**Background**
We pick tomatoes under contract in greenhouses with soil paths. Pickers are scarce, so we need a battery-driven harvesting cart: four wheels, two six-axis arms and room for the picked fruit. We build and repair our own field equipment, and will make 10 a year.

**Goals**
- Pick fruit of 50 to 80 mm and up to 250 g, 750 mm out from each arm's shoulder, pressing with at most 10 N.
- Carry 5 kg at each tool flange, for other tools.
- Carry 400 N of full cartons (530 x 340 x 140 mm), two of them side by side within the arms' reach, on a deck below 1.0 m.
- Drive at 1.5 m/s, and climb 5% on soil when loaded.
- Work four hours on a charge. The batteries must change with the cart on its wheels.
- Let us replace a single arm joint.

**Constraints**
- At most 950 mm wide with the arms turned inboard, 1.6 m long and 180 kg empty.
- At least 90 mm of ground clearance. Both driven wheels must keep their grip with one wheel on a 45 mm clod.
- Must stand on a 5° cross slope with both arms stretched out and loaded.
- Humid air, splashes, up to 40 °C.
- 24 V supply, to suit our chargers.
- Tool face to ISO 9409-1-50-4-M6. Arm bases fit our test stands: five M5 on a 110 mm circle.
- One emergency stop cuts every drive, and the brakes hold without power.
- Parts and labour below EUR 45,000 a cart.
- We are a machine and sheet-metal shop with a welding bay and two fitters. No tool or pattern may cost more than EUR 3,000.

**Design reasoning**

## What the row asks of the cart

Loaded, I reckon with 205 kg. Soil resists rolling with about 10% of the weight, and the slope adds 5%: 0.15 x 2,011 N = 302 N of push. The harder case is sideways. Both arms reach toward the same row with 5 kg each, on a cross slope, with a front wheel standing on a clod.

## Where the arms stand, and what keeps the cart upright

| Choice | Alternative | Why it loses |
|---|---|---|
| Both arms near the left edge, 65 mm in | Arms on the centreline | 310 mm of reach is spent over our own deck, and 312 mm beside a base won't take a 340 mm carton |
| Front axle rocking on a centre pivot | Four wheels on a rigid frame | A 45 mm clod can lift a driven wheel, and the differential then gives the other one nothing |
| Hollow sand-cast arm links | Laminate with bonded metal ends | Hand lay-up for ten links a cart breaks the cost aim |
| The same | Links milled from solid | A cutter can't reach round the closed bends |

The deck is 750 x 1,280 mm and its top is at 880 mm. The cartons stand to the right of the arms. The far row is picked on the way back.

The beam meets a longeron after closing a 12 mm gap at 140 mm from the pivot, which is about 4.9°. That is 51 mm of clod over the 600 mm front track, and 48 mm over the 560 mm rear one.

A free pivot would let the body lean toward the stretched arms. A gas spring therefore bears on the beam's left end: 1,200 N x 0.165 m = 198 N m before it gives. The batteries lie low between the axles for the same reason.

A 45 mm clod under the left front wheel presses the spring in by 12 mm, to about 1,450 N. That takes 1,450 N x 0.165 m / 0.56 m = 427 N off the left rear wheel's 500 N or so. A strut must replace it that runs free while the cart drives with its arms inboard, and locks, without power too, before they reach out. The cart then can't creep along while it picks.

## Chassis and axles

The posts stand almost over the axles, so deck loads hardly bend the longerons. These carry mainly the battery pack: 150 N each at mid-span of 777 mm gives 29 N m, or 15 MPa in 30 x 30 x 2 tube.

The 40 x 40 x 2 front beam is weakest at the steering shaft's 24 mm hole: 500 N x 0.3 m = 150 N m, or 78 MPa without counting the plate welded over it.

Traction is a bought 800 W transaxle with differential and brakes. Steering is a worm gear motor, a pitman arm and two tie rods.

## Six joints from three cartridges

Each joint is a cartridge with frameless motor, strain wave reducer, brake, two encoders and board. It slides into the mouth of the link before it, and a two-part V band clamps the next link on. Three sizes serve all twelve joints, which keeps spares few and lets one joint be replaced.

Two 4 mm dowels give each link its zero and carry torque. At the shoulder's peak, 107 N m over 57 mm is 1,880 N a dowel, or about 140 MPa over the 3.4 mm on which it bears in the output flange of 7075-T6.

| Axis | Needed | Rated / peak |
|---|---|---|
| J1, vertical | 7 N m on a 5° slope, plus acceleration | 64 / 107 N m |
| J2, shoulder | 70 to 77 N m | 64 / 107 N m |
| J3, elbow | 40 N m | 49 / 70 N m |
| J4, J5 | about 9 N m | 14 / 36 N m |
| J6 | acceleration only, if the load is centred | 14 / 36 N m |
| Rear wheels | 302 N together | 2 x 34 N m / 0.18 m = 378 N |
| Steering, standing on soil | about 35 N m (estimate) | 30 / 60 N m |

At J2 the load alone asks 5 x 9.81 x 0.76 m = 37 N m, and the arm's own mass about as much again. The shoulder is thus up to 20% over its rating at full stretch. Its brake holds 1.2 N m x 101 = 121 N m, so the control closes it whenever the arm stands still, and stops the arm to close it before the board cuts the current back. The motor alone would let the load sink. The reducer's crossed rollers take the tilting moment; the chosen make's moment rating has to be checked. Steering should be done while rolling.

## Holding a tomato

One servo turns both fingers through four equal 24-tooth gears. The fingers move on parallelograms, so the cups stay parallel while their rims open from 1 to 100 mm. At 1 N m each 55 mm knuckle gets half, which makes about 10 to 12 N over the fruit sizes. The current limit is therefore set below the servo's rating, at 0.7 N m: 0.7 x 12 N = 8.4 N, since current tells the torque only roughly. A foam ring in each cup lets the fruit sink in.

## Materials and processes at ten a year

| Pieces | Material | Process, and what it asks |
|---|---|---|
| Chassis, front beam | S235 tube | Sawn, welded; bosses where screws clamp a tube |
| Rim and deck frames | 6063-T6 profile, 30 x 30 | Sawn, drilled in a jig |
| Deck sheet | Acrylic, 4.76 mm | Laser cut; lies free, so it can grow |
| Tub and skirt | ABS, 2.9 and 2.8 mm | Vacuum formed in halves; 3° draft on the skirt |
| Mudguards, doors | ABS sheet | Laser cut, bent hot; no mould |
| Arm links | A356, 3.4 mm wall, upper arm 4 mm | Sand cast round one core; only the ends machined |
| Necks, output flanges | 7075-T6 | Turned |
| Housings, arm bases | 6061-T6 | Turned |
| Rotor shafts | 42CrMo4 | Turned, hardened, ground |
| Gripper case, fingers, cups | PA12 | Sintered; no tool |
| Gripper knuckles | 6061-T6 | Laser cut, reamed |
| Gears | Brass C360 | Hobbed |

The cost aim decides the cast links, the three shared joint sizes and the mould-free plastics.

## Power, cables and the stop

Two 12 V, 45 Ah batteries in series feed two contactors in series, then fused drivers. The stop button drops both contactors and opens the drivers' stop inputs, and all spring-applied brakes close.

Each arm has a power socket M12 and a signal socket M8, so the plugs can't be swapped. Inside, one trunk runs from board to board through tubes of 7 mm bore, with a loose turn beyond each joint to take its twist. Split seals shut the deck's cable holes.

## Building and servicing

1. Weld and coat the chassis, then fit transaxle, front axle and steering.
2. Lower the bonded body over it, then the equipment tray, rim and deck.
3. Fit the wheels, and slide in the battery drawer from the right.
4. Build each arm outward from its base. The grippers are built on the bench.

For a battery change, a door, a plug and two screws free the drawer. The batteries alone weigh 28 kg, so it takes two people.

## Check against the brief

| Target | Verdict |
|---|---|
| Fruit of 50 to 80 mm | Met: 1 to 100 mm between the rims |
| 250 g, at most 10 N | To be tested; by calculation the current limit keeps the press to 8.4 N |
| 750 mm reach | Met: about 895 mm from shoulder axis to cup centre |
| 5 kg at the flange | Met by calculation for holding: the shoulder's closed brake bears 121 N m against 70 to 77; to be tested. Missed for long moves at full stretch, as the motor is rated at 64. Short moves stay below the 107 peak, and the board cuts the current back if the load lasts. Long ones need a stronger shoulder drive, or a spring that bears part of the arm |
| 400 N of cartons, two in reach | Rails met: 400 N x 1.25 m / 8 = 63 N m, or 25 MPa in one side rail. Reach met: the farthest corner is 736 mm from its arm. Sheet not shown: the cartons stand up to 157 mm over the open bay between the arms, where it would sag about 12 mm under a full load (estimate), so a cross rail has to be added there |
| Deck below 1.0 m | Met: 880 mm |
| 1.5 m/s | Met: 100 rpm x 1.13 m = 1.9 m/s |
| 5% on soil | Met by calculation, 378 N against 302 N; soil to be tested |
| Four hours | To be tested: 80% of 1,080 Wh allows 216 W on average, if the 45 Ah hold at a four-hour discharge. The average draw has still to be added up |
| Battery change on its wheels | Met: the 198 mm drawer passes a 216 mm opening between the wheels |
| Replace one joint | Met, but the arm has to be stripped from its tool end down to that joint, to reach the trunk's plugs |
| 950 mm wide | Met: 800 over the body, about 830 at full steering lock |
| 1.6 m long | Met: 1.38 m |
| 180 kg | Met by calculation: a tally of the pieces comes to about 163 kg, which is over the mass budget of 145 kg but below the limit; to be weighed |
| 90 mm clearance | Met: 105 mm under the brake discs |
| 45 mm clod | Missed with the gas spring: the axle's rock allows 48 mm at the worse track, but the spring, once pressed in, leaves the left rear wheel only about 70 N |
| 5° cross slope | To be tested; estimated limit 11° |
| Humid air, splashes, 40 °C | To be tested, once the deck's 20 open slots are covered: two rows lie above the arm control boxes, for which no splash rating is specified |
| 24 V, tool face, base pattern | Met: 2 x 12 V; four M6 on 50 mm with a 31.5 mm register; five M5 on 110 mm |
| Emergency stop | Circuit provides it; to be tested |
| EUR 45,000; EUR 3,000 a tool | Not costed; served by the choices named above. Parts, labour and tools must be priced before release |

## Still to do

1. Work out the locking strut: its hold and travel, what drives and locks it, and how the arms are kept inboard until it has locked. The model below still has the gas spring in its place. Then try the strut on the clod and the cross slope. Release waits for this.
2. Program the shoulder's brake and try it with 5 kg at full stretch. Work out the stronger drive or the spring for long moves. Release waits for this too.
3. Add the deck's cross rail and the covers of its slots, add up the average draw, and price the cart. Release waits for these as well.
4. Measure the grippers' press at their current limit. This can follow the release.

design.py (build123d, millimetres) builds the pieces and their assembly, and ends with product, the parts list, where each made piece names the folder of its shop programs. Its other words: bodies: what moves as one, the first standing still; joins: how the copies of a body hold; joints: a tree, each at 0 in the pose drawn; stops: copies that meet at the end of a range; loops: pins that close a linkage; couples: gears, screws, belts and cables; followers: pushed along until they touch; rolls: how it runs on the floor; cables: drawn only; order: each copy with the way it comes from, and how far; show: about six seconds of the product at work; along: threaded on before the wire is fixed; carries: the load of its use; yearly: how many are made in a year; spec: the ratings, loads, sizes and flows of such a product; drives: what moves each axis; tools: tool points with their payload. Part 1 of 5:

FILE: design.py
"""Tomato harvester: a four-wheeled cart with two six-axis arms. The rear edge of the deck is y = 0; the arms stand on the left."""

import math
from dataclasses import dataclass
from functools import cache

from build123d import *


UP = (Align.CENTER, Align.CENTER, Align.MIN)
DOWN = (Align.CENTER, Align.CENTER, Align.MAX)
SIDES = (-1, 1)
CLEAR = {2.5: 2.9, 3: 3.4, 4: 4.5, 5: 5.5, 6: 6.6, 8: 9}  # clearance holes
PITCH = {2.5: 0.45, 3: 0.5, 4: 0.7, 5: 0.8, 6: 1, 8: 1.25, 12: 1.75}
SUNK = {3: 6.8, 4: 9, 6: 13.5}  # countersinks for ISO 10642
THIN, PLATE, THICK = 3.04, 4.76, 6.35  # stock sheet
ROOMY = {6: 9}  # holes in which plastic sheet can be set, and can grow in the sun
PILOT, PILOT_CLEAR = 2.3, 3.3  # holes for 2.9 mm thread-forming screws

# Deck: three tiers of 30 x 30 profile with slot 8
RAIL, SLOT, SLOT_LIP, SLOT_ROOM, SLOT_DEEP, RAIL_CORE = 30, 8.2, 2.1, 16.5, 9, 6.8
DECK_W, DECK_L = 750, 1280
RAIL_X = (DECK_W - RAIL) / 2
RIM_Z = 750  # underside of the lowest frame
FRAME_Z = 845  # underside of the deck frame
LINK_Z = (RIM_Z + RAIL + FRAME_Z) / 2  # middle of the link rails
DECK_Z = FRAME_Z + RAIL + PLATE
DECK_SLEEVE, SLEEVE_HOLE = (16, 5), 18.5  # arms and mast stand on sleeves, metal to metal; the sheet lies free under them and can grow in the sun
MOUNT_Z = FRAME_Z + RAIL + DECK_SLEEVE[1]
DECK_WELL = 9.525  # the four screws of the deck frame are sunk to the floor of the slot, under the sheet
DECK_SLOT, DECK_SLOT_X, DECK_SLOT_Y, DECK_SLOTS = (130, PILOT_CLEAR + 0.2), -190, (174, 510, 800, 1115), (5, 17)  # four rows of slots, for setting the crate stops
LINK_L, LINK_CROSS = 1150, 510
PIVOT_Y, PIVOT_L, PIVOT_EAR, PIVOT_HOLES = 558, 95, 28, (-20, 45)
SPACER_X, SPACER_FOOT, SPACER_STEM, SPACER_T, SPACER_BOLTS = 300, (48, 23), 20, 25.4, 35
BEARER_Y = (218, 986)
MAST_Y, MAST_H = 660, 298
BRACKET, BRACKET_T, BRACKET_HOLE = 28, 4, RAIL / 2
CORE_TAP = 20
DECK_HOLES, CABLE_HOLE = ((-60, 580), (-60, 670)), 36  # cable ways
SEAL_RISE, SEAL_SQUEEZE, SEAL_WAYS = 6, 1.4, {8: (6, 0), 6: (-6, 0), 4: (0, -9)}  # each is shut by a split seal that grips these cables
BLOCKS = ((-185, 105), (-275, 540), (-275, 755), (-220, 1150))  # crate stops
BLOCK_BAR, BLOCK_STEM, BLOCK_H = (20, 100), (90, 36), 15
BLOCK_SCREWS, LATCH_SCREWS, LATCH_X = ((0, -35), (0, 35)), (-20, 20), 55
RED_PAD_Y, RED_PAD = 158, (20, 88, 6)
CARTON, CARTONS = (340, 530, 140), ((198, 289), (115, 975))
TOMATO = 80

TUB_WALL, SKIRT_WALL, BODY_R, SEAM, CENTRE_GAP = 2.9, 2.8, 9, 0.08, 0.5
STRIP_W, STRIPS, NOSE_STRIP_Z = 40, {"Long seam strip": 150, "Short seam strip": 50}, 240  # bonded behind the centre seam
CLEAT_L, CLEAT_LEG, CLEAT_T, CLEAT_Y = 300, 20, 4, (590, 910)  # bonded behind the waist seam; their ledge locates the tub
DOOR_Y, DOOR_L, DOOR_FLAPS, DOOR_LAP, DOOR_R, FOLD_R = 605, 350, (110, 85), (25, 20), 15, 4  # service door on the right flank, over the fuses
DOOR_SCREWS, RIVET_NUT, RIVET_HEAD = (326, 60), (7, 11), (10, 1)
WAIST_Z, SILL_Z = 449, 135
TUB_REAR, TUB_BAND, TUB_STEP, TUB_FRONT = 50, (1276, 663), (1219, 628), 1112
TUB_LEAN = 0.16  # of the upper side band
TUB_CREASE = ((33, 565), (1250, 650))
WAIST = ((303, 150), (245, TUB_FRONT))
TUB_STRIP = (326, 1178, 555)  # front top of the lowest side facet
TUB_NOTCH, TUB_GAP, TUB_PLAY, REAR_NOTCH = RAIL + 1, 12, 1, (60, 84)
LUG_Y, LUG_W, LUG_T, LUG_PAD = (400, 860), 30, 5, (690, 735)  # they tie the tub to the rim
SKIRT_REAR, SKIRT_TOP, SKIRT_FLARE, SKIRT_SWEEP, SILL_R = 245, 420, 370, 36.5, 30
NOSE_X, NOSE_CORNER, NOSE_TIP, NOSE_R, NOSE_Z, NOSE_FALL = 175, 1255, 1295, 55, 416, 0.3
WELL_FRONT, WELL_R = 1165, 10  # the nose's side is open for the steered wheel
GUARD_FOOT, NOSE_COVE = 130, 5
DRAFT, NOSE_TRUE_Z = 3, 370  # the skirt's upright walls lean in


@dataclass(frozen=True)
class Mudguard:
    """A flat top with a long arch down to the sill at one end and a short drop at the other."""
    top: float
    arch_y: float
    arch_r: float
    arch: float
    drop_y: float
    drop_r: float
    drop: float
    inner: float
    outer: float
    foot: float
    bolt: tuple
    lip: tuple  # outline beyond the drop: across, along, corner radius

    @property
    def way(self):
        return 1 if self.arch_y > self.drop_y else -1

    @property
    def leg(self):
        turn = math.radians(self.arch)
        return (self.top - self.arch_r * (1 - math.cos(turn)) - GUARD_FOOT) / math.sin(turn)


REAR_GUARD = Mudguard(WAIST_Z, 205, 250, 72, TUB_REAR, 20, 22, 255, 330, 392, (272, 188), ((322, 44, 30), (75, 44, 4)))
FRONT_GUARD = Mudguard(388, 945, 270, 66, 1120, 200, 10, NOSE_X, 356, 400, (215, 1016), ((350, 56, 8), (NOSE_X, 70, 0)))
LIP_RETURN = 25

# Chassis of welded tube
TUBE, TUBE_WALL, BEAM = 30, 2, 40
FRAME_X, LONGERON_Z, LONGERON_Y = 125, 252, (165, 1060)
CAP, CAP_BOLTS = (90, 30), 60
SCREW_BOSS, BOSS_TAP = 12, 16  # welded through a tube where a screw clamps on it
POST_TOP = RIM_Z - RAIL - THICK
BETWEEN = 2 * FRAME_X - TUBE
TIE_Y = 330
SHELF_Z, SHELF, SHELF_BOLTS = 452, (420, 690), 660
SHELF_Y = sum(BEARER_Y) / 2
STOP_RAIL_Z, STOP_RAIL_Y = 500, (-75, 265)
NOSE_RAIL_Z, NOSE_RAIL_Y = 418, (950, 1200)
RAIL_CAPS = {"Stop rail": (BEARER_Y[0], STOP_RAIL_Z), "Nose rail": (BEARER_Y[1] + 8, NOSE_RAIL_Z)}

# The batteries lie on their sides in a drawer, which slides across the longerons and out through a door in the right skirt
BATTERY, PAD_T, PAD_ROOM = (224, 175, 120), 12, 8.5  # the foam is squeezed by 30%, and takes up blocks that are 2 over or under size
PADS = {"Battery pad": (400, 25), "Strap pad": (100, 45)}
TRAY_Y, TRAY_Z, TRAY_W, TRAY_H, TRAY_R = 580, LONGERON_Z + TUBE, BATTERY[1] + 2 * (PAD_ROOM + THIN), 36, 4
STRAP_W, STRAP_L, STRAP_BOLTS, STUD_L = 50, 516, 496, 16
TRAY_END, LOCK_X, LEDGE_Y, HAND_HOLE = 289, 272, 52, (66, 20)
GUIDE, GUIDE_WALL, GUIDE_PLAY, GUIDE_L = 20, 3, 1, 2 * FRAME_X + TUBE
LINK_FUSE = 50.8  # between its holes; it joins the two blocks in series
POLE_X, POLE_Z, POLE_D, POLE_H = (BATTERY[0] - LINK_FUSE) / 2, 90, 16, 6
PACK_SOCKET, PACK_PLUG_L, PACK_TONGUE, PACK_POLES, PACK_SCREWS, PACK_SEAT = (46, 64, 21), 50, 14, 18, 28, 17
HATCH_W, HATCH_Z, HATCH_R = 216, (275, 423), 12
HATCH_DOOR_W, HATCH_DOOR_R, HATCH_FLAPS, HATCH_ROLL, HATCH_SCREWS, HATCH_TURNS = 262, 10, (18, 12), 24, 240, (4, 19)  # it is rolled to the skirt's hollow, with a flat at each end

# Stop button and cameras
STOP_Y, JUNCTION_Y, REAR_CAMERA_Y, NOSE_CAMERA_Y = -14, 22, -62, 1180
BUTTON_BOX, BOX_H, LID_H, BOX_WALL, LID_SCREWS, GLAND_Z, STOP_TRAVEL, STOP_COLLAR = 68, 27, 26, 3, 56, 14, 5, 20
CAMERA, HEAD_H, HEAD_D = (90, 25, 25), 40, 22

# Axles and steering
REAR_Y, FRONT_Y = 204, 981
BEAM_TOP, HANGER_Y, HANGER_T, AXLE_FLOAT = 240, 66, 9.53, 0.4
BEAM_Z = BEAM_TOP - BEAM / 2
PIVOT_PIN, PIVOT_BUSH, PIVOT_FLANGE = (16, 16), (20, 12), (24, 2)
PIVOT_BLOCK_L = HANGER_Y - PIVOT_FLANGE[1] - AXLE_FLOAT - BEAM / 2
AXLE_ROCK = 5
# A gas spring bears on the beam's left end with 200 N m before it gives, so the body stays upright when both arms reach out
SPRING_X, SPRING_THREAD, SPRING_L, SPRING_ROD, SPRING_STROKE, SPRING_NUT = -165, (24, 1.5), 80, 12, 20, (32, 10)
SPRING_BLOCK_L, SPRING_BLOCK_Z, WEAR_PLATE = 45, 288, 30
MOTOR_AT, MOTOR_D, MOTOR_X, GEAR_CASE, AXLE_TUBE, DISC_X, DISC_D, CALIPER_TURN = (72, 240), 136, (8, 88, 145), (92, 68, 55), (44, 165), 175, 150, 20
CASE_SEAM, COVER_SCREWS = -32, (42, 162, 282)
GUARD_D, GUARD_WALL, GUARD_R, GUARD_X, GUARD_Y, GUARD_Z = 16, 2, 40, 112, (15, 255), 120
PAD_X, PAD_Y, PAD_Z = GUARD_X + 14, 8, GUARD_Z + GUARD_D / 2 + PLATE  # the transaxle's mounting pads
PAD_BOLTS = [PAD_Y + side * CAP_BOLTS / 2 for side in SIDES]
HOOP_X, HOOP_W, HOOP_H, HOOP_R, HOOP_LEAN = 15, 100, 85, 32, 22
HUB_D, HUB_FLANGE, HUB_T, HUB_L, HUB_PILOT, WHEEL_PCD, RIM_T = 45, 100, 8, 50, 6, 80, 3
HUB_SEAT = 34.98  # N7 for a sealed 6003 bearing (2RS)
HALF_SHAFT, KEY, KEY_L, STUB, AXLE_SPACER, AXLE_WASHER = 20, 6, 40, 17, 3, 3
KINGPIN_X, KINGPIN, BUSH_D, BUSH_FLANGE, BUSH_L, KINGPIN_FLOAT = 205, 20, 24, (28, 2), 20, 0.6
BOSS_Z, BOSS_H, KNUCKLE_D, KNUCKLE_Z = 192, 56, 40, 147
ARM_Z = BOSS_Z - BUSH_FLANGE[1] - THICK
STEER_ARM, PITMAN = (-25, -100), (16, -100)  # pins from their pivots
STEER_SHAFT, STEER_SQUARE, STEER_PLATE, STEER_BOLTS, STEER_LOCK = 20, 14, (90, 100), (60, 72), 30
BALL_W, ROD_END_L, TIE_ROD_L = 12, 36, 120
AXLE_THREAD, AXLE_THREAD_L = 12, 21


@dataclass(frozen=True)
class Wheel:
    d: float
    width: float
    x: float
    rim: float
    hub_x: float
    lugs: int


REAR_WHEEL = Wheel(360, 160, 280, 200, 230, 20)
FRONT_WHEEL = Wheel(330, 120, 300, 172, 262, 24)
SIPE = (3, 4)

# Arms. The sizes of the links hold for the zero pose: upper arm upright, forearm hanging down.
ARM_X, ARM_Y = -310, {"rear": 310, "front": 932}
POSE = {"rear": (29, 3, 0, -4, -2, 0), "front": (166, -48, -24, 26, 43, 119)}
ARM_PLATE, ARM_PLATE_T, ARM_PLATE_BOLTS = (130, 170), 12.7, (100, 144)
BASE_D, BASE_T, BASE_PCD, BASE_BOLTS = 126, 8, 110, 5
BASE_TOP, BASE_SCREW_PCD, BASE_SCREWS, SOCKET_Z, SOCKET_TURN = 105, 85.5, 6, 36, 18
SOCKET_THREAD, SIGNAL_THREAD = (12, 1), (8, 1)  # power and signal differ in size, so their plugs cannot be swapped
SHOULDER_Z, ELBOW_X, ELBOW_Z = 267, 53.5, 551.5
FOREARM_X, WRIST_Z, TOOL_X, FLANGE_Z = ELBOW_X + 77.5, ELBOW_Z - 342.5, ELBOW_X + 77.5 + 76, ELBOW_Z - 342.5 - 97
RANGES = ((-360, 360), (-118, 120), (-225, 11), (-360, 360), (-97, 180), (-360, 360))
SHELL_WALL = 3.4
TOOL_PCD, TOOL_REGISTER, TOOL_PIN = 50, 31.5, 6  # ISO 9409-1-50-4-M6

# Joint cartridges. z = 0 is the mouth of the link that holds one, and +z points to the output
MOUTH_L, FLANGE_T, BACK_WALL, GLUE = 10, 3, 4, 0.1
JOURNAL, BEARING_D, BEARING_W, CAM_SEAT, TAIL, SHAFT_BORE = 17, 26, 5, 20, 16, 11
ROTOR_PRESS = 0.04  # tail and cam seat are so much over the H7 bores of brake hub, encoder disc and wave generator
REAR_JOURNAL_L = 4.3  # it ends inside its bearing, whose inner ring the brake's hub holds against the shoulder
SEAT_R = (BEARING_D + 0.02) / 2  # H7 for the 6803 bearings, class C3: the rear one is bonded, the front one floats
PRELOAD_GAP = 1  # holds a wave spring that is 2 high when free
BOSS_D, CABLE_TUBE, TUBE_BORE, TUBE_SEAT, TUBE_TAIL, TUBE_COLLAR, TUBE_HUB = 30, 10, 7, 10.5, 9.5, (13.5, 1.5), (16, 4)
TAIL_BUSH = (12, 8)  # carries the far end of the cable tube in the rotor shaft
LIP_T, LIP_OUT, LIP_ANGLE, NECK_L = 4, 3.5, 15, 4  # the V clamp inside the band
SPIGOT, SPIGOT_BORE, SPIGOT_L, SEAL, SEAL_CORD = 32.1, 32.4, 6, 30, 1.5
DOWEL, NECK_SCREWS, NECK_PILOT_L, END_WALL, PRINT_PLAY = 4, 6, 3, 7, 0.3
BAND_GAP, BAND_GRIP, BAND_TAP, BAND_SLOT = 0.5, 5.5, 8, 6.35
DOWEL_SLOT, DOWEL_MOUTH = 0.6, 4.8  # the second dowel stands in a slot along the line of the two, so their distance is free
SHAFT_SEAL, SEAL_PLATE_Z, SEAL_PLATE_T, SEAL_BOSS = (22, 28, 4), 0.4, 1.5, 32  # a wall with a lip seal keeps the reducer's grease from motor, brake and board
BRAKE_D, BRAKE_PCD, LEAD_HOLE, BOARD_NOTCH, LEAD_TURN = 48, 42, 4.5, 7.5, 60
# In the large joints a sector of aluminium leads the heat from the board's rim, beside the bridge, past the brake to the housing.
HEAT_R, HEAT_SWEEP, HEAT_SCREW_R, HEAT_SCREW_TURN, HEAT_GRIP, HEAT_WELL = (25.3, 36), 120, 31.5, 40, 16.2, 6.35
THERMAL_PAD, THERMAL_GAP = 1.52, 1.25
BOARD_D, BOARD_BORE, BOARD_HOLE, BOARD_T = 56, 12, 2.7, 1.6
# Nonius discs of 32 and 31 pole pairs. The field of a 1.28 mm pole falls to 1/10,000 in 3.8 mm, so neither sensor sees the disc beyond the board.
RING_D, RING_T, RING_HUB, RING_GAP, RING_LIFT, SENSOR_R = 30, 2, 3, 1.3, 1, 11.2
RING_SET = 0.7  # spare seat of the output's disc, which a screw press sets to a 0.4 feeler over its sensor
STANDOFF_D, STANDOFF_H = 5, RING_LIFT + RING_T + RING_GAP
PLUGS = {"in": (180, 21.3), "bus": (263, 22.5), "out": (92, 24.5), "tool": (114, 25.5), "motor": (300, 23), "brake": (338, 22.5)}  # angle and radius on the board
SOLDER_HOLES = {"in": (2, 5, 1.9), "out": (2, 6, 2.15), "motor": (3, 5.4, 1.75)}  # number, pitch and diameter
SOCKET_PINS = 10  # behind the trunk socket's middle
XT30, XT30_BACK, XT30_MOUTH, XT30_END, XT30_DEEP = (10.2, 5.2), -8, 3, 10, 6  # it lies flat on the board, along the rim


@dataclass(frozen=True)
class Drive:
    """One size of joint: barrel, strain wave reducer and frameless motor.

    rated is the motor's torque through reducer and seal at 70%, and no more than the reducer bears on average; peak is the reducer's repeated peak.
    The motor's lead leaves straight down from the end winding, at lead_r, clear of the rotor.
    """
    name: str
    barrel: float
    gear: float
    spline: float
    teeth_d: float
    ring_top: float
    out: float
    stator: float
    stator_bore: float
    rotor_bore: float
    stack: float
    winding: float
    rim: float
    bolts: int
    brake: float
    neck_pcd: float
    neck_screw: float
    neck_pilot: float
    lead_r: float
    lead_d: float
    rated: float
    peak: float

    pcd = property(lambda s: s.gear - 6)
    out_pcd = property(lambda s: s.spline - 6)
    body = property(lambda s: s.stator + 7)
    register = property(lambda s: s.stator + 2)
    stack_top = property(lambda s: SEAL_PLATE_Z - 1 - s.winding)
    stack_end = property(lambda s: s.stack_top - s.stack)
    wall = property(lambda s: s.stack_end - s.winding - 1)
    back = property(lambda s: s.wall - BACK_WALL)
    board = property(lambda s: s.back - s.brake - STANDOFF_H)
    shaft_end = property(lambda s: s.board + RING_GAP)
    ring = property(lambda s: s.board - BOARD_T - RING_GAP)
    tube_end = property(lambda s: s.ring - RING_T - RING_HUB)
    hub = property(lambda s: s.face + SPIGOT_L + TUBE_HUB[1])
    face = property(lambda s: s.out + LIP_T)
    length = property(lambda s: s.face + LIP_T + NECK_L + (s.barrel > 80))
    lip = property(lambda s: s.spline / 2 + LIP_OUT)
    band_screw = property(lambda s: s.lip + 4.2)


BIG = Drive("Large", 94, 90, 70, 50.8, 21, 28, 70, 51, 41, 16, 5, 2, 12, 15, 59, 4, 48, 30.2, 3.8, 64, 107)
MEDIUM = Drive("Medium", 86, 80, 60, 43.2, 20, 27, 60, 43, 33, 14, 4.5, 1.8, 12, 10, 49, 3, 41, 26.2, 3.8, 49, 70)
SMALL = Drive("Small", 75, 70, 50, 35.6, 19, 24, 50, 35, 26, 8, 4, 1.6, 8, 10, 42, 3, 35.5, BRAKE_PCD / 2, 2.8, 14, 36)
DRIVES = (BIG, BIG, MEDIUM, SMALL, SMALL, SMALL)
MOUTHS = (Plane((0, 0, BASE_TOP), (1, 0, 0), (0, 0, 1)), Plane((0, 32, SHOULDER_Z), (1, 0, 0), (0, 1, 0)), Plane((ELBOW_X, 32, ELBOW_Z), (1, 0, 0), (0, 1, 0)),
          Plane((FOREARM_X, 0, 420), (0, -1, 0), (0, 0, -1)), Plane((FOREARM_X, -30, WRIST_Z), (0, 0, -1), (0, 1, 0)), Plane((TOOL_X, 0, 174), (0, 1, 0), (0, 0, -1)))
TOOL_FACE = MOUTHS[5].origin.Z - FLANGE_Z
NARROW = 4  # the wrist's band is narrow: the forearm reaches over its reducer
CARTRIDGE_TURN = (180, 180, 210, -90, -90, 90)  # whole pitches of its screws: each board's socket faces the way that the trunk comes
RATIO = 101  # flexspline held, circular spline driven


def disc(joint, along, inner):
    """A round section on a joint's axis; inner points to the inside of the link's next bend."""
    mouth, r = MOUTHS[joint], DRIVES[joint].barrel / 2
    centre, way = mouth.origin + mouth.z_dir * along, Vector(inner).normalized()
    return tuple(centre + way * r), tuple(centre - way * r), tuple(way.cross(mouth.z_dir) * r), 2


# Each row steers a link's skin: a point on one side, the point opposite, the half width between them, and how full the section is (2 is an ellipse).
SHOULDER = [disc(0, BIG.length, (0, 1, 0)), disc(0, BIG.length + 15, (0, 1, 0)), ((0, 45, 182), (0, -47, 186), (44, 0, 0), 2), ((0, 30, 202), (0, -50, 230), (44, 0, 0), 2),
            ((0, 17, 212), (0, -56, 282), (45, 0, 0), 2.1), ((0, 14, 217), (0, -42, 316), (46, 0, 0), 2.1), ((0, 18, 220), (0, -4, 314), (47, 0, 0), 2),
            ((0, 25, 220), (0, 19, 314), (47, 0, 0), 2), disc(1, 0, (0, 0, -1))]
UPPER_ARM = [disc(1, BIG.length, (0, 0, 1)), ((0, 76, 314), (0, 85, 220), (-47, 0, 0), 2), ((0, 79, 314), (0, 112, 218), (-46, 0, 0), 2.1), ((0, 81, 315), (0, 121, 248), (-45, 0, 0), 2.4),
             ((0, 82, 318), (0, 120, 310), (-44, 0, 0), 2.6), ((0, 81, 322), (0, 120, 372), (-43, 0, 0), 2.5), ((0, 76, 325), (0, 115, 412), (-43, 0, 0), 2.2), ((0, 64, 326), (0, 78, 412), (-43, 0, 0), 2),
             ((0, 30, 326), (0, 54, 412), (-43, 0, 0), 2), ((0, -15, 324), (0, 44, 414), (-43, 0, 0), 2), ((0, -46, 335), (0, 40, 420), (-43, 0, 0), 2), ((0, -44, 385), (0, 41, 432), (-43, 0, 0), 2),
             ((-2, -44, 450), (-1, 39, 462), (-42, 0, 6), 2), ((14, -49, 502), (11, 27, 490), (-36, 0, 20), 2), ((45, -54, 542), (22, 16, 505), (-33, 0, 24), 2),
             ((72, -54, 577), (26, 14, 512), (-35, 0, 24), 2.1), ((80, -32, 589), (28, 16, 515), (-35, 0, 25), 2.1), ((78.2, 0, 586.7), (28.8, 19, 516.3), (-35.2, 0, 24.7), 2),
             ((78.2, 21, 586.7), (28.8, 25, 516.3), (-35.2, 0, 24.7), 2), disc(2, 0, (0.7, 0, 1))]
ELBOW = [disc(2, MEDIUM.length, (0.84, 0, -1)), ((81.1, 74, 518.6), (25.9, 81, 584.4), (32.9, 0, 27.6), 2), ((81, 76, 518.5), (24, 103, 587), (33, 0, 28), 2.1), ((83, 77, 516), (42, 113, 565), (32, 0, 27), 2.4),
         ((90, 77, 508), (85, 112, 514), (31, 0, 26), 2.6), ((100, 76, 499), (130, 111, 462), (30, 0, 25), 2.5), ((106, 72, 495), (157, 106, 435), (29, 0, 24), 2.2),
         ((112, 60, 498), (151, 73, 434), (33, 0, 19), 2), ((126, 30, 504), (135, 52, 431), (37, 0, 5), 2), ((131, -18, 508), (131, 43, 433), (37.5, 0, 0), 2),
         ((131, -40, 498), (131, 38, 432), (37.5, 0, 0), 2.1), ((131, -37.5, 458), (131, 37.5, 429), (37.5, 0, 0), 2), ((131, -37.5, 432), (131, 37.5, 425), (37.5, 0, 0), 2), disc(3, 0, (0, -1, 0))]
FOREARM = [disc(3, SMALL.length, (0, 1, 0)), ((131, 37.5, 372), (131, -37.5, 375), (-37.5, 0, 0), 2), ((131, 40, 345), (131, -37, 360), (-37.5, 0, 0), 2), ((131, 20, 331), (131, -46, 345), (-37, 0, 0), 2),
           ((131, -21, 326), (131, -62, 329), (-35, 0, 0), 2.2), ((131, -46, 300), (131, -78, 298), (-33, 0, 0), 2.5), ((131, -55, 270), (131, -85, 262), (-35, 0, 0), 2.7),
           ((131, -55, 253), (131, -87, 218), (-38, 0, 0), 2.9), ((131, -52, 248), (131, -89, 176), (-38, 0, 0), 2.7), ((131, -47, 246.5), (131, -70, 170), (-37.5, 0, 0), 2.2),
           ((131, -40, 246.5), (131, -46, 171.5), (-37.5, 0, 0), 2), disc(4, 4, (0, 0, 1)), disc(4, SMALL.ring_top, (0, 0, 1))]
WRIST = [disc(4, SMALL.length, (1, 0, 0)), ((168.5, 9, 209), (93.5, 16, 209), (0, 0, 37.5), 2), ((168.5, 12, 209), (92, 50, 209), (0, 0, 37.5), 2.1), ((169, 15, 210), (120, 66, 211), (0, 0, 36), 2.3),
         ((172, 16, 212), (165, 61, 214), (0, 0, 33), 2.3), ((177, 9, 215), (208, 43, 216), (0, 0, 31), 2.2), ((183, -3, 216), (224, 18, 216), (0, 0, 27), 2)]
UPPER_ARM_WALL = 4  # the longest link, and the longest run of the melt
CROWN_Z, CROWN_R = 250, 17  # top of the wrist's barrel
LINKS = {"Shoulder": SHOULDER, "Upper arm": UPPER_ARM, "Elbow": ELBOW, "Forearm": FOREARM, "Wrist": WRIST}

# Gripper. z runs out from the tool flange, the fingers move along x.
COUPLING_T, COUPLING_HEAD, HEAD_FLATS = 6, (72, 19), 16  # the head is a tongue across the coupling
HEAD_SCREWS, HEAD_SEAT = ((-31.5, 21), (31.5, 21)), 13  # two screws in each face hold the whole gripper on the tongue
CASE = ((41, COUPLING_T), (52, 55), (50, 98))
CASE_T, CASE_WALL, CASE_TOP, CASE_SCREWS = 55, 2.6, 21, ((-43, 42), (43, 42))
CASE_BOSS_R, HEAD_ROOM = 4.4, 1  # the tongue's socket runs out past the bosses of its screws
OUTER_PIVOT, INNER_PIVOT, CRANK, REACH, OPEN = (35, 59), (20, 74), (80, 79), 55, 50
SWING = (REACH * math.cos(math.radians(OPEN)), REACH * math.sin(math.radians(OPEN)))
OUTER_TIP, INNER_TIP = [(x + SWING[0], z + SWING[1]) for x, z in (OUTER_PIVOT, INNER_PIVOT)]
KNUCKLE_T, KNUCKLE_W, PIN_PRESS, PIN_RUN = 9.53, 12, 4.97, 5.3
FINGER_W, FINGER_X, FINGER_END = 20, (48, 56), 164
CUP_D, CUP_H, CUP_Z, CUP_WALL, CUP_NOTCH, CUP_SCREWS = 72, 12, 146, 3, 12, (138, 154)
CUP_SLOT = 22  # from the middle to the way of the inner knuckle
CUP_FLAT, CUP_PAD = 30, (42, 24, 8)  # the fruit sinks into a soft ring, and is held by its form
GEAR_M, GEAR_TEETH, GEAR_W, GEAR_Y, BACKLASH = 1, 24, 5, -6, 0.1
GEAR_D = GEAR_M * GEAR_TEETH
GEAR_HUB = (10, -GEAR_Y - KNUCKLE_T / 2)  # stops on the knuckle
CRANK_TURN = math.degrees(math.atan2(CRANK[1] - OUTER_PIVOT[1], CRANK[0] - OUTER_PIVOT[0]))
TIMING_PIN, TIMING_R, TIMING_TURN = 2, 7.5, 90 / GEAR_TEETH  # a quarter pitch off a tooth, so that one gear serves both fingers
SERVO_AT = (GEAR_D / 2, OUTER_PIVOT[1] - math.sqrt(GEAR_D ** 2 - (OUTER_PIVOT[0] - GEAR_D / 2) ** 2))
SERVO, SERVO_NOSE, SERVO_SEAT, SERVO_EAR, SERVO_SCREWS = (20, 23, 40), 13.5, 19, 3, ((-2.5, 32), (-2.5, 42))
SERVO_SHAFT, SERVO_SQUARE, SQUARE_HOLE = 7.4, 5, 5.15  # the gear slips onto the largest square, and its screw clamps it
PLUG_Z, PLUG_X, PLUG_PAD, TOOL_SOCKET_Z = 31, (42, 50), 14, 13
GRIP_RANGE = (-24, 40)  # the cups' rims open from 1 to 100, for fruit of 50 to 80

# Units on the equipment tray: size, middle
UNITS = {"Arm control box": ((160, 262, 76), ((-100, 446), (-100, 765))), "Computer": ((150, 170, 60), ((100, 810),)), "Traction controller": ((85, 150, 45), ((155, 375),)),
         "Steering driver": ((55, 70, 25), ((115, 520),)), "Network switch": ((70, 60, 28), ((125, 660),)), "Converter": ((55, 60, 32), ((58, 660),)),
         "Safety relay": ((25, 80, 90), ((10, 650),)), "Contactor": ((50, 55, 70), ((60, 330), (60, 420))), "Precharge unit": ((35, 50, 30), ((40, 510),)),
         "Fuse box": ((35, 50, 30), ((183, 665),)), "Fuse block": ((40, 120, 35), ((180, 545),))}
# Units behind the right flank, worked from outside: size, y, and the hole that they look through
PANEL_UNITS, PANEL_Z = {"Isolator": ((55, 62, 60), 285, 36), "Charging socket": ((30, 50, 30), 345, 26), "Data socket": ((30, 50, 40), 225, 26)}, 665
RESET_Y, RESET_HOLE, RESET_COLLAR, RESET_TRAVEL = 160, 22.5, 10, 3  # beside them, near the stop button
UNIT_NECK, KNOB_D = (24, 10), 32
EAR, EAR_T = 7, 2
SHELF_HOLES = ((5, 300), (0, 915))


def turn_of(degrees, r):
    return r * math.cos(math.radians(degrees)), r * math.sin(math.radians(degrees))


def circle_of(d, count, start=0):
    return [turn_of(start + 360 * k / count, d / 2) for k in range(count)]


def corners_of(w, h):
    return [(a * w / 2, b * h / 2) for a in SIDES for b in SIDES]


def spin(profile, mode=Mode.ADD, plane=Plane.XY):
    """Revolves a list of (radius, z) about the plane's normal, in the part that is being built."""
    face = Face(Wire.make_polygon([plane.from_local_coords((r, 0, z)) for r, z in profile]))
    revolve(face, Axis(plane.origin, plane.z_dir), mode=mode)


def outline(corners):
    """A face from corners (x, y) or (x, y, radius)."""
    face = Face(Wire.make_polygon([c[:2] for c in corners]))
    for x, y, *r in corners:
        if r and r[0]:
            face = face.fillet_2d(r[0], [face.vertices().sort_by_distance((x, y, 0))[0]])
    return face if face.normal_at().Z > 0 else -face


def bore(at, along, d, depth, point=False, sink=0):
    """Drills into the part that is being built: from at, along a direction, with the drill's point or a countersink if wanted."""
    r = d / 2
    mouth = [(sink / 2, 0), (r, sink / 2 - r)] if sink else [(r, 0)]
    spin([(0, 0), *mouth, (r, depth), (0, depth + 0.6 * r * point)], Mode.SUBTRACT, Plane(at, z_dir=along))


@dataclass(frozen=True)
class Drilled:
    """A hole of a piece. d is the thread's diameter where it is tapped; thread is its length, and depth that of the full diameter; well is a counterbore."""
    at: tuple
    along: tuple
    d: float
    depth: float
    thread: float = 0
    pitch: float = 0
    sink: float = 0
    reamed: bool = False
    blind: bool = False
    well: tuple = ()

    @property
    def core(self):
        return round(self.d - (self.pitch or PITCH[self.d]) + 0.001, 1 if self.d > 3 else 2) if self.thread else self.d


def drill(holes):
    for h in holes:
        bore(h.at, h.along, h.core, h.depth, h.blind, h.sink)
        if h.thread:
            bore(h.at, h.along, h.d, h.thread)
        if h.well:
            bore(h.at, h.along, *h.well)


def tapped(at, along, d, length, blind=True, pitch=0):
    return Drilled(at, along, d, length + 3 * (pitch or PITCH[d]) * blind, length, pitch, blind=blind)


def threads_of(holes):
    return [{"male": False, "d": h.d, "pitch": h.pitch or PITCH[h.d], "from": list(h.at), "to": list(Vector(h.at) + Vector(h.along) * h.thread)} for h in holes if h.thread]


def turned(profile, holes=()):
    with BuildPart() as part:
        spin(profile)
        drill(holes)
    return part.part


X, Y, Z, MINUS_X, MINUS_Y, MINUS_Z = (1, 0, 0), (0, 1, 0), (0, 0, 1), (-1, 0, 0), (0, -1, 0), (0, 0, -1)

# ---- Arm joints


def housing_profile(s):
    seat, register, room, body = s.stator / 2 + 0.025, s.register / 2 + 0.025, s.stator / 2 - s.rim + 0.6, s.body / 2
    return [(register + 0.4, FLANGE_T), (s.gear / 2, FLANGE_T), (s.gear / 2, 0), (body, 0), (body, s.back + 0.8), (body - 0.8, s.back), (BOSS_D / 2, s.back), (BOSS_D / 2, s.back - 1.6),
            (BOSS_D / 2 - 0.4, s.back - 2), (BEARING_D / 2 - 1.5, s.back - 2), (BEARING_D / 2 - 1.5, s.wall - BEARING_W), (SEAT_R, s.wall - BEARING_W), (SEAT_R, s.wall - 0.3),
            (BEARING_D / 2 + 0.3, s.wall), (room, s.wall), (room, s.stack_end), (seat, s.stack_end), (seat, SEAL_PLATE_Z - 0.3), (seat + 0.3, SEAL_PLATE_Z),
            (register, SEAL_PLATE_Z), (register, FLANGE_T - 0.4)]


def heat_screws():
    return [turn_of(PLUGS["motor"][0] + side * HEAT_SCREW_TURN, HEAT_SCREW_R) for side in SIDES]


def housing_holes(s):
    return [*(Drilled((x, y, FLANGE_T), MINUS_Z, CLEAR[3], FLANGE_T) for x, y in circle_of(s.pcd, s.bolts)),
            *(tapped((x, y, s.back), Z, 2.5, BACK_WALL, blind=False) for x, y in circle_of(BRAKE_PCD, 3)), Drilled((*turn_of(LEAD_TURN, s.lead_r), s.back), Z, LEAD_HOLE, BACK_WALL),
            *(tapped((x, y, s.back), Z, 3, BACK_WALL, blind=False) for x, y in heat_screws() if s is BIG)]


def make_housing(s):
    return turned(housing_profile(s), housing_holes(s))


def seal_plate_profile(s):
    """It is bonded on the housing's ledge, over the end winding; its boss stands inside the flexspline and holds the lip seal."""
    (shaft, case, wide), floor = SHAFT_SEAL, SEAL_PLATE_Z + SEAL_PLATE_T
    top = floor + wide + 0.5
    return [(shaft / 2 + 1, SEAL_PLATE_Z), (s.register / 2, SEAL_PLATE_Z), (s.register / 2, floor), (SEAL_BOSS / 2, floor), (SEAL_BOSS / 2, top), (case / 2 + 0.4, top), (case / 2, top - 0.4),
            (case / 2, floor), (shaft / 2 + 1, floor)]


def make_seal_plate(s):
    return turned(seal_plate_profile(s))


HEAT_H = BIG.brake + STANDOFF_H - THERMAL_GAP


def heat_sector(outer):
    """It lies about the motor's leads on the board."""
    with BuildSketch() as sector:
        Circle(outer)
        Circle(HEAT_R[0], mode=Mode.SUBTRACT)
        add(outline([(0, 0), *(turn_of(PLUGS["motor"][0] + k * HEAT_SWEEP / 2, 2 * outer) for k in (-1, 0, 1))]), mode=Mode.INTERSECT)
    return sector.sketch.face()


def heat_bridge_plan():
    """The board's end lies on z = 0."""
    return heat_sector(HEAT_R[1]), HEAT_H, [Drilled((x, y, 0), Z, CLEAR[3], HEAT_H, well=(HEAT_WELL, HEAT_H - HEAT_GRIP)) for x, y in heat_screws()]


def thermal_pad_plan():
    return heat_sector(BOARD_D / 2), THERMAL_PAD, []


def rotor_shaft_profile(s):
    """Tail for brake and encoder with the bush's seat in it, rear journal, bonded rotor seat with its collar, land of the seal, press seat of the wave generator, front journal."""
    tail, journal, seat, cam, bore_r = (TAIL + ROTOR_PRESS) / 2, JOURNAL / 2 + 0.003, s.rotor_bore / 2 - 0.02, (CAM_SEAT + ROTOR_PRESS) / 2, SHAFT_BORE / 2
    end, collar, top, bush, land = s.shaft_end, s.stack_top + 2, s.out + BEARING_W, TAIL_BUSH[0] / 2, SHAFT_SEAL[0] / 2
    return [(bore_r, top), (journal - 0.4, top), (journal, top - 0.4), (journal, s.out), (cam - 0.4, s.out), (cam, s.out - 0.4), (cam, s.out - 8), (land - 0.3, s.out - 8), (land, s.out - 9), (land, collar + 2),
            (seat + 1.5, collar + 2), (seat + 1.5, collar), (seat, collar), (seat, s.stack_end - 1.6), (seat - 0.4, s.stack_end - 2), (journal + 1.2, s.stack_end - 2), (journal + 1.2, s.wall),
            (journal, s.wall), (journal, s.wall - REAR_JOURNAL_L), (tail, s.wall - REAR_JOURNAL_L - 0.5), (tail, end + 0.3), (tail - 0.3, end), (bush + 0.3, end), (bush, end + 0.3),
            (bush, end + TAIL_BUSH[1]), (bore_r, end + TAIL_BUSH[1])]


def make_rotor_shaft(s):
    return turned(rotor_shaft_profile(s))


LIP_RISE = LIP_OUT * math.tan(math.radians(LIP_ANGLE))


def output_flange_profile(s):
    top, groove, spigot, tube, hub, floor = s.face + SPIGOT_L, s.face + 2.6, s.teeth_d / 2 + 0.1, TUBE_SEAT / 2, TUBE_HUB[0] / 2, s.out + BEARING_W + PRELOAD_GAP
    return [(tube, s.hub - 0.3), (tube + 0.3, s.hub), (hub, s.hub), (hub, top), (SPIGOT / 2 - 0.5, top), (SPIGOT / 2, top - 0.5), (SPIGOT / 2, groove + 2), (SEAL / 2, groove + 2), (SEAL / 2, groove),
            (SPIGOT / 2, groove), (SPIGOT / 2, s.face), (s.lip, s.face), (s.lip, s.out + LIP_RISE), (s.spline / 2, s.out), (spigot, s.out), (spigot, s.out - 0.7), (spigot - 0.3, s.out - 1),
            (BEARING_D / 2 + 0.3, s.out - 1), (SEAT_R, s.out - 0.7), (SEAT_R, floor), (tube, floor)]


def dowels(s):
    """They are not opposite, so that the link goes on at its zero only."""
    return [turn_of(90 + side * (90 - 180 / s.bolts), s.neck_pcd / 2) for side in SIDES]


def output_flange_holes(s):
    return [*(Drilled((x, y, s.face), MINUS_Z, CLEAR[3], LIP_T, sink=SUNK[3]) for x, y in circle_of(s.out_pcd, s.bolts)), *(Drilled((*p, s.face), MINUS_Z, DOWEL - 0.02, LIP_T, reamed=True) for p in dowels(s))]


def make_output_flange(s):
    return turned(output_flange_profile(s), output_flange_holes(s))


def cable_tube_profile(s):
    """Collar and press seat in the output flange, journal for the bush, and the seat of the encoder ring. Both mouths are flared for the cable."""
    inner, collar, seat, journal, tail = TUBE_BORE / 2, TUBE_COLLAR[0] / 2, TUBE_SEAT / 2 + 0.015, CABLE_TUBE / 2 - 0.015, TUBE_TAIL / 2 + 0.02
    top, floor = s.hub + TUBE_COLLAR[1], s.out + BEARING_W + PRELOAD_GAP
    return [(inner, top - 0.87), (inner + 0.5, top), (collar, top), (collar, s.hub), (seat, s.hub), (seat, floor + 0.5), (journal, floor), (journal, s.ring + RING_SET), (tail, s.ring + RING_SET),
            (tail, s.tube_end + 0.3), (tail - 0.3, s.tube_end), (inner + 0.5, s.tube_end), (inner, s.tube_end + 0.87)]


def make_cable_tube(s):
    return turned(cable_tube_profile(s))


def band_profile(s, narrow=False):
    """A V groove draws the lips of output flange and neck together; the skirt hides the reducer and its screws."""
    outer, inner, root = s.barrel / 2, s.spline / 2 + 0.5, s.lip + 0.5
    rise = lambda r: (r - s.spline / 2) * LIP_RISE / LIP_OUT
    start, top, step = s.ring_top + 0.5 if narrow else 0.5, s.length - 0.3, s.ring_top + 0.5
    skirt = [] if narrow else [(s.gear / 2 + 0.6, start), (s.gear / 2 + 0.6, step)]
    return [(inner, top), (outer - 0.3, top), (outer, top - 0.3), (outer, start + 0.3), (outer - 0.3, start), *skirt, (inner, step), (inner, s.out + rise(inner)), (root, s.out + rise(root)),
            (root, s.face + LIP_T - rise(root)), (inner, s.face + LIP_T - rise(inner))]


def band_holes(s):
    return [tapped((BAND_GAP, s.band_screw, s.face), (1, 0, 0), 3, BAND_TAP), Drilled((BAND_GAP, -s.band_screw, s.face), (1, 0, 0), CLEAR[3], BAND_GRIP)]


def make_band_half(s, narrow=False):
    with BuildPart() as half:
        spin(band_profile(s, narrow))
        split(bisect_by=Plane.YZ.offset(BAND_GAP), keep=Keep.TOP)
        drill(band_holes(s))
        with BuildSketch(Plane.YZ.offset(BAND_GRIP)):  # seat of the screw's head
            SlotCenterPoint((-s.barrel / 2, s.face), (-s.band_screw, s.face), BAND_SLOT)
        extrude(amount=s.barrel / 2, mode=Mode.SUBTRACT)
    return half.part


def standoff_profile():
    return ring_profile(CLEAR[2.5], STANDOFF_D, 0, STANDOFF_H)


def make_standoff():
    return turned(standoff_profile())


def make_drive_board():
    with BuildPart() as board:
        with BuildSketch():
            Circle(BOARD_D / 2)
            Circle(BOARD_BORE / 2, mode=Mode.SUBTRACT)
            with Locations(*circle_of(BRAKE_PCD, 3)):
                Circle(BOARD_HOLE / 2, mode=Mode.SUBTRACT)
            SlotCenterPoint(turn_of(-LEAD_TURN, BOARD_D / 2), turn_of(-LEAD_TURN, BRAKE_PCD / 2), BOARD_NOTCH, mode=Mode.SUBTRACT)  # passes the leads of motor and brake
            for name, (count, pitch, d) in SOLDER_HOLES.items():
                turn, r = PLUGS[name]
                row = Pos(*turn_of(-turn, r)) * (Pos(0, -SOCKET_PINS) if name == "in" else Rot(0, 0, 90 - turn))
                with Locations(row), GridLocations(pitch, 0, count, 1):
                    Circle(d / 2, mode=Mode.SUBTRACT)
        extrude(amount=BOARD_T)
    return board.part

# ---- Arm links


def skin(rows, around=48, between=8):
    """Rings of points on the smooth surface that the rows steer (a cubic B-spline along the link)."""
    net = []
    for one, other, half, full in rows:
        middle, across = (Vector(one) + Vector(other)) / 2, (Vector(one) - Vector(other)) / 2
        net.append([middle + (across * c + Vector(half) * s) / (abs(c) ** full + abs(s) ** full) ** (1 / full) for c, s in circle_of(2, around)])
    net = [[a * 2 - b for a, b in zip(net[0], net[1])], *net, [a * 2 - b for a, b in zip(net[-1], net[-2])]]
    rings = []
    for k in range((len(rows) - 1) * between + 1):
        i = min(k // between, len(rows) - 2)
        t = k / between - i
        weights = ((1 - t) ** 3, 3 * t ** 3 - 6 * t * t + 4, -3 * t ** 3 + 3 * t * t + 3 * t + 1, t ** 3)
        rings.append([sum((net[i + j][n] * (w / 6) for j, w in enumerate(weights)), Vector()) for n in range(around)])
    return rings


def lining(rings, wall):
    """The same rings, one wall further in; the two rims stay flat."""
    inner, last = [], len(rings) - 1
    for k, ring in enumerate(rings):
        middle = sum(ring, Vector()) / len(ring)
        normals = [(rings[min(k + 1, last)][n] - rings[max(k - 1, 0)][n]).cross(ring[(n + 1) % len(ring)] - ring[n - 1]).normalized() for n in range(len(ring))]
        way, ease = math.copysign(1, sum(v.dot(middle - p) for v, p in zip(normals, ring))), math.sin(math.pi / 2 * min(k, last - k, 8) / 8) ** 2
        inner.append([p + (v * way * ease + (middle - p).normalized() * (1 - ease)) * wall for p, v in zip(ring, normals)])
    return inner


def lofted(rings):
    """The solid inside the rings."""
    face = Face.make_surface_from_array_of_points([[*ring, ring[0]] for ring in rings], tol=0.04, min_deg=3)
    rims = [face.edges().sort_by(lambda e: (e @ 0.5 - ring[len(ring) // 2]).length)[0] for ring in (rings[0], rings[-1])]
    return Solid(Shell([face, *(Face(Wire([rim])) for rim in rims)])).fix()


def wrist_barrel(inset):
    r = SMALL.barrel / 2 - inset
    with BuildPart() as barrel:
        with Locations(MOUTHS[5].origin):
            Cylinder(r, CROWN_Z - inset - MOUTHS[5].origin.Z, align=UP)
        fillet(barrel.edges().sort_by(Axis.Z)[-1], CROWN_R - inset)
    return barrel.part


def neck_profile(s):
    """The lip and neck that the band grips, from the spigot's bore outward."""
    return [(SPIGOT_BORE / 2, s.face + 0.6), (SPIGOT_BORE / 2 + 0.6, s.face), (s.lip, s.face), (s.lip, s.face + LIP_T - LIP_RISE), (s.spline / 2, s.face + LIP_T), (s.spline / 2, s.length)]


def link_neck_profile(s):
    pilot, top = s.neck_pilot / 2 - 0.02, s.length + NECK_PILOT_L
    return [*neck_profile(s), (pilot, s.length), (pilot, top - 0.4), (pilot - 0.4, top), (SPIGOT_BORE / 2, top)]


def dowel_holes(s, depth, blind=False):
    """A reamed hole, and the pilot of the slot."""
    return [Drilled((*p, s.face), Z, d, depth, sink=DOWEL_MOUTH, reamed=d > DOWEL, blind=blind) for p, d in zip(dowels(s), (DOWEL + 0.02, DOWEL - 0.2))]

def make_clocked(s, profile, holes, depth):
    """A turned piece that sits on the two dowels of an output flange."""
    with BuildPart() as part:
        spin(profile)
        drill(holes)
        with BuildSketch(Plane.XY.offset(s.face)):
            with Locations(dowels(s)[1]):
                SlotCenterToCenter(DOWEL_SLOT, DOWEL + 0.02)
        extrude(amount=depth, mode=Mode.SUBTRACT)
    return part.part


def neck_pins(s):
    """Two spring pins carry the torque on from the neck into the casting."""
    return circle_of(s.neck_pcd, 2, 90)


def link_neck_holes(s):
    return [*(Drilled((x, y, s.face), Z, CLEAR[s.neck_screw], s.length - s.face, sink=SUNK[s.neck_screw]) for x, y in circle_of(s.neck_pcd, NECK_SCREWS)),
            *(Drilled((*p, s.face), Z, DOWEL, s.length - s.face, sink=DOWEL_MOUTH) for p in neck_pins(s)), *dowel_holes(s, s.length - s.face)]


def make_neck(s):
    return make_clocked(s, link_neck_profile(s), link_neck_holes(s), s.length - s.face)


def wall_of(name):
    return UPPER_ARM_WALL if name == "Upper arm" else SHELL_WALL


def link_ends(name):
    """Plane and drive of the joint that turns the link, and of the joint that it holds."""
    k = list(LINKS).index(name)
    return (MOUTHS[k], DRIVES[k]), (MOUTHS[k + 1], DRIVES[k + 1])


def link_holes(name):
    (foot, before), (mouth, after) = link_ends(name)
    on = lambda plane, point, z: tuple(round(v, 3) for v in plane.from_local_coords((*point, z)))
    inward, back = tuple(foot.z_dir), tuple(-mouth.z_dir)
    return [*(tapped(on(foot, p, before.length), inward, before.neck_screw, END_WALL, blind=False) for p in circle_of(before.neck_pcd, NECK_SCREWS)),
            *(Drilled(on(foot, p, before.length), inward, DOWEL, END_WALL) for p in neck_pins(before)),
            *(tapped(on(mouth, p, 0), back, 3, MOUTH_L, blind=False) for p in circle_of(after.pcd, after.bolts))]


def end_wall_profile(s, inner):
    """The flange that the neck is screwed to; it runs out into the shell."""
    r, top = s.barrel / 2, s.length + END_WALL
    return [(inner, s.length), (r - 1, s.length), (r - 2, top - 1), (r - 6, top), (inner, top)]


def mouth_profile(s, inner, top=0):
    """The ring that the cartridge is centred in and screwed to."""
    r = s.barrel / 2 - 1.5
    return [(inner, top), (r, top), (r, -MOUTH_L), (inner, -MOUTH_L)]


def make_link(name):
    """A hollow casting: an end wall for the neck of the joint before it, and a mouth for the cartridge of the next."""
    (foot, before), (mouth, after) = link_ends(name)
    rings, pilot, seat = skin(LINKS[name]), before.neck_pilot / 2, after.body / 2 + 0.03
    with BuildPart() as link:
        add(lofted(rings))
        if name == "Wrist":
            add(wrist_barrel(0))
            add(wrist_barrel(SHELL_WALL), mode=Mode.SUBTRACT)
        add(lofted(lining(rings, wall_of(name))), mode=Mode.SUBTRACT)
        spin(end_wall_profile(before, pilot), plane=foot)
        spin(mouth_profile(after, seat), plane=mouth)
        if name == "Forearm":
            bore(mouth.origin, mouth.z_dir, after.gear + 0.3, after.ring_top + 1)
        bore(foot.from_local_coords((0, 0, before.length)), foot.z_dir, 2 * pilot, 1, sink=2 * pilot + 0.8)
        bore(mouth.origin, -mouth.z_dir, 2 * seat, 1, sink=2 * seat + 0.8)
        drill(link_holes(name))
    return link.part


def base_profile():
    outer, inner = BIG.barrel / 2, BIG.body / 2 + 0.03
    return [(inner + 0.4, BASE_TOP), (outer - 0.3, BASE_TOP), (outer, BASE_TOP - 0.3), (outer, BASE_T + 0.3), (outer - 0.3, BASE_T), (inner, BASE_T), (inner, BASE_TOP - 0.4)]


def base_holes():
    return [*(tapped((x, y, BASE_TOP), MINUS_Z, 3, 10) for x, y in circle_of(BIG.pcd, BIG.bolts)), *(tapped((x, y, BASE_T), Z, 4, 10) for x, y in circle_of(BASE_SCREW_PCD, BASE_SCREWS, 180 / BASE_SCREWS)),
            *(tapped((*turn_of(180 + side * SOCKET_TURN, BIG.barrel / 2), SOCKET_Z), (*turn_of(side * SOCKET_TURN, 1), 0), d, 11, False, pitch)
              for side, (d, pitch) in zip(SIDES, (SOCKET_THREAD, SIGNAL_THREAD)))]


def make_arm_base():
    return turned(base_profile(), base_holes())


def base_flange_profile():
    outer, pilot, inner = BASE_D / 2, BIG.body / 2, BIG.body / 2 - 4
    return [(inner, BASE_T + 3), (pilot - 0.5, BASE_T + 3), (pilot, BASE_T + 2.5), (pilot, BASE_T), (outer - 1, BASE_T), (outer, BASE_T - 1), (outer, 0.3), (outer - 0.3, 0), (inner, 0)]


def base_flange_holes():
    return [*(Drilled((x, y, BASE_T), MINUS_Z, CLEAR[5], BASE_T) for x, y in circle_of(BASE_PCD, BASE_BOLTS)), *(Drilled((x, y, 0), Z, CLEAR[4], BASE_T, sink=SUNK[4]) for x, y in circle_of(BASE_SCREW_PCD, BASE_SCREWS, 180 / BASE_SCREWS))]


def make_base_flange():
    return turned(base_flange_profile(), base_flange_holes())


def tool_flange_profile():
    s, outer = SMALL, SMALL.barrel / 2
    return [*neck_profile(s), (outer - 0.5, s.length), (outer, s.length + 0.5), (outer, TOOL_FACE - 0.5), (outer - 0.5, TOOL_FACE), (TOOL_REGISTER / 2 + 0.4, TOOL_FACE), (TOOL_REGISTER / 2, TOOL_FACE - 0.4),
            (TOOL_REGISTER / 2, TOOL_FACE - 6), (SPIGOT_BORE / 2, TOOL_FACE - 6.5)]


TOOL_DOWELS = 7


def tool_flange_holes():
    return [*(tapped((x, y, TOOL_FACE), MINUS_Z, 6, 12) for x, y in circle_of(TOOL_PCD, 4, 45)), Drilled((0, TOOL_PCD / 2, TOOL_FACE), MINUS_Z, TOOL_PIN + 0.02, 8, reamed=True, blind=True),
            *dowel_holes(SMALL, TOOL_DOWELS, blind=True),
            tapped((SMALL.barrel / 2, 0, TOOL_FACE - TOOL_SOCKET_Z), (-1, 0, 0), SOCKET_THREAD[0], 23, False, SOCKET_THREAD[1])]


def make_tool_flange():
    return make_clocked(SMALL, tool_flange_profile(), tool_flange_holes(), TOOL_DOWELS)

# ---- Gripper


def coupling_profile():
    outer, pilot, head, top = SMALL.barrel / 2, TOOL_REGISTER / 2 - 0.02, COUPLING_HEAD[0] / 2, COUPLING_T + COUPLING_HEAD[1]
    return [(0, top), (head - 1, top), (head, top - 1), (head, COUPLING_T), (outer - 0.5, COUPLING_T), (outer, COUPLING_T - 0.5),
            (outer, 0.5), (outer - 0.5, 0), (pilot, 0), (pilot, -3.5), (pilot - 0.5, -4), (0, -4)]


def coupling_holes():
    return [*(Drilled((x, y, COUPLING_T), MINUS_Z, CLEAR[6], COUPLING_T, sink=SUNK[6]) for x, y in circle_of(TOOL_PCD, 4, 45)),
            Drilled((0, TOOL_PCD / 2, COUPLING_T), MINUS_Z, TOOL_PIN - 0.02, COUPLING_T, reamed=True),
            *(tapped((x, HEAD_FLATS / 2, z), MINUS_Y, 3, HEAD_FLATS, blind=False) for x, z in HEAD_SCREWS)]


def make_coupling():
    with BuildPart() as coupling:
        spin(coupling_profile())
        with Locations(*((0, side * COUPLING_HEAD[0] / 2, COUPLING_T) for side in SIDES)):
            Box(COUPLING_HEAD[0], COUPLING_HEAD[0] - HEAD_FLATS, COUPLING_HEAD[1], align=UP, mode=Mode.SUBTRACT)
        drill(coupling_holes())
    return coupling.part


def mirrored(points):
    return [*points, *((-x, *rest) for x, *rest in reversed(points))]


def make_gripper_case(side):
    """side 1 carries the servo, side -1 covers the gears."""
    radii = (7, 120, 11)
    plan = Plane.XZ * outline(mirrored([(*p, r) for p, r in zip(CASE, radii)]))
    half, along = CASE_T / 2, (0, side, 0)
    with BuildPart() as case:
        extrude(plan, half, dir=along)
        fillet(case.faces().sort_by(Axis((0, 0, 0), along))[-1].edges(), 6)
        with BuildPart(mode=Mode.SUBTRACT) as room:
            extrude(Face(plan.outer_wire().offset_2d(-CASE_WALL)), half - CASE_WALL, dir=along)
            fillet(room.faces().sort_by(Axis((0, 0, 0), along))[-1].edges(), 3.4)
            split(bisect_by=Plane.XY.offset(CASE_TOP), keep=Keep.TOP)
        gap = KNUCKLE_T / 2 + PRINT_PLAY
        gears = gap if side > 0 else GEAR_W - GEAR_Y + PRINT_PLAY
        bosses = [*((p, gears) for p in mirrored([OUTER_PIVOT])), *((p, gap) for p in mirrored([INNER_PIVOT])), ((-SERVO_AT[0], SERVO_AT[1]), gears if side < 0 else 0)]
        for (x, z), start in [*bosses, *((p, 0) for p in (*CASE_SCREWS, *HEAD_SCREWS)), *((p, SERVO_SEAT) for p in SERVO_SCREWS if side > 0)]:
            spin([(0, start), (CASE_BOSS_R, start), (CASE_BOSS_R, half - 2), (0, half - 2)], plane=Plane((x, 0, z), z_dir=along))
        with Locations((sum(PLUG_X) / 2, side * PLUG_PAD / 4, PLUG_Z)):
            Box(PLUG_X[1] - PLUG_X[0], PLUG_PAD / 2, PLUG_PAD)  # pad of the plug
        for (x, z), start in bosses:
            bore((x, 0, z), along, PIN_RUN, half if abs(x) > SERVO_AT[0] else half - 2)
        for x, z in CASE_SCREWS:
            bore((x, 0, z), along, PILOT_CLEAR if side > 0 else PILOT, half)
            bore((x, side * 15, z), along, 6 if side > 0 else 4, half)
        for x, z in SERVO_SCREWS * (side > 0):
            bore((x, SERVO_SEAT, z), along, PILOT, 7.2)
        with Locations(*((way * 40, 0, 79) for way in SIDES)):
            Box(54, 2 * gap + 0.4, 56, mode=Mode.SUBTRACT)  # ways of the knuckles
        with Locations((sum(PLUG_X) / 2, 0, PLUG_Z)):
            Box(10, 8.2, 8.2, mode=Mode.SUBTRACT)  # holds the strain relief
        with BuildSketch(Plane.XY.offset(COUPLING_T)):  # socket of the coupling's head
            Circle(COUPLING_HEAD[0] / 2 + PRINT_PLAY)
            Rectangle(2 * CASE[0][0], HEAD_FLATS + 0.1, mode=Mode.INTERSECT)
        extrude(amount=COUPLING_HEAD[1] + HEAD_ROOM, mode=Mode.SUBTRACT)
        for x, z in HEAD_SCREWS:
            bore((x, 0, z), along, CLEAR[3], half)
            bore((x, side * HEAD_SEAT, z), along, 6, half)
    return case.part


def link_face(points):
    """A bar of the knuckles' width along the points, with round ends."""
    with BuildSketch() as bar:
        for a, b in zip(points, points[1:]):
            SlotCenterPoint(((a[0] + b[0]) / 2, (a[1] + b[1]) / 2), b, KNUCKLE_W)
    return bar.sketch.face()


KNUCKLES = {"outer": (OUTER_PIVOT, CRANK, OUTER_TIP), "inner": (INNER_PIVOT, INNER_TIP)}


def knuckle_holes(kind):
    timing = Vector(OUTER_PIVOT) + Vector(turn_of(CRANK_TURN, TIMING_R))
    return [*(Drilled((*p, KNUCKLE_T), MINUS_Z, PIN_PRESS, KNUCKLE_T, reamed=True) for p in (KNUCKLES[kind][0], KNUCKLES[kind][-1])),
            *[Drilled((timing.X, timing.Y, KNUCKLE_T), MINUS_Z, TIMING_PIN - 0.02, KNUCKLE_T, reamed=True)] * (kind == "outer")]


def make_gripper_knuckle(kind):
    return cut_plate(link_face(KNUCKLES[kind]), KNUCKLE_T, knuckle_holes(kind))


def make_finger():
    with BuildPart() as finger:
        with BuildSketch(Plane.XZ):
            SlotCenterPoint(((OUTER_TIP[0] + INNER_TIP[0]) / 2, (OUTER_TIP[1] + INNER_TIP[1]) / 2), INNER_TIP, 14)
            add(outline([(FINGER_X[0], 122, 2), (INNER_TIP[0], INNER_TIP[1] - 3), (OUTER_TIP[0] + 2, OUTER_TIP[1] + 5), (FINGER_X[1] + 6, 127, 6), (FINGER_X[1], 134, 6), (FINGER_X[1], FINGER_END, 2), (FINGER_X[0], FINGER_END, 1)]))
        extrude(amount=FINGER_W / 2, both=True)
        with Locations((INNER_TIP[0], 0, INNER_TIP[1] + KNUCKLE_W / 2 + 0.8)):
            Box(80, KNUCKLE_T + 2 * PRINT_PLAY, 50, align=DOWN, mode=Mode.SUBTRACT)  # fork
        for x, z in (OUTER_TIP, INNER_TIP):
            bore((x, -FINGER_W / 2, z), (0, 1, 0), PIN_RUN, FINGER_W)
        for z in CUP_SCREWS:
            bore((FINGER_X[0], 0, z), (1, 0, 0), PILOT, FINGER_W)
    return finger.part
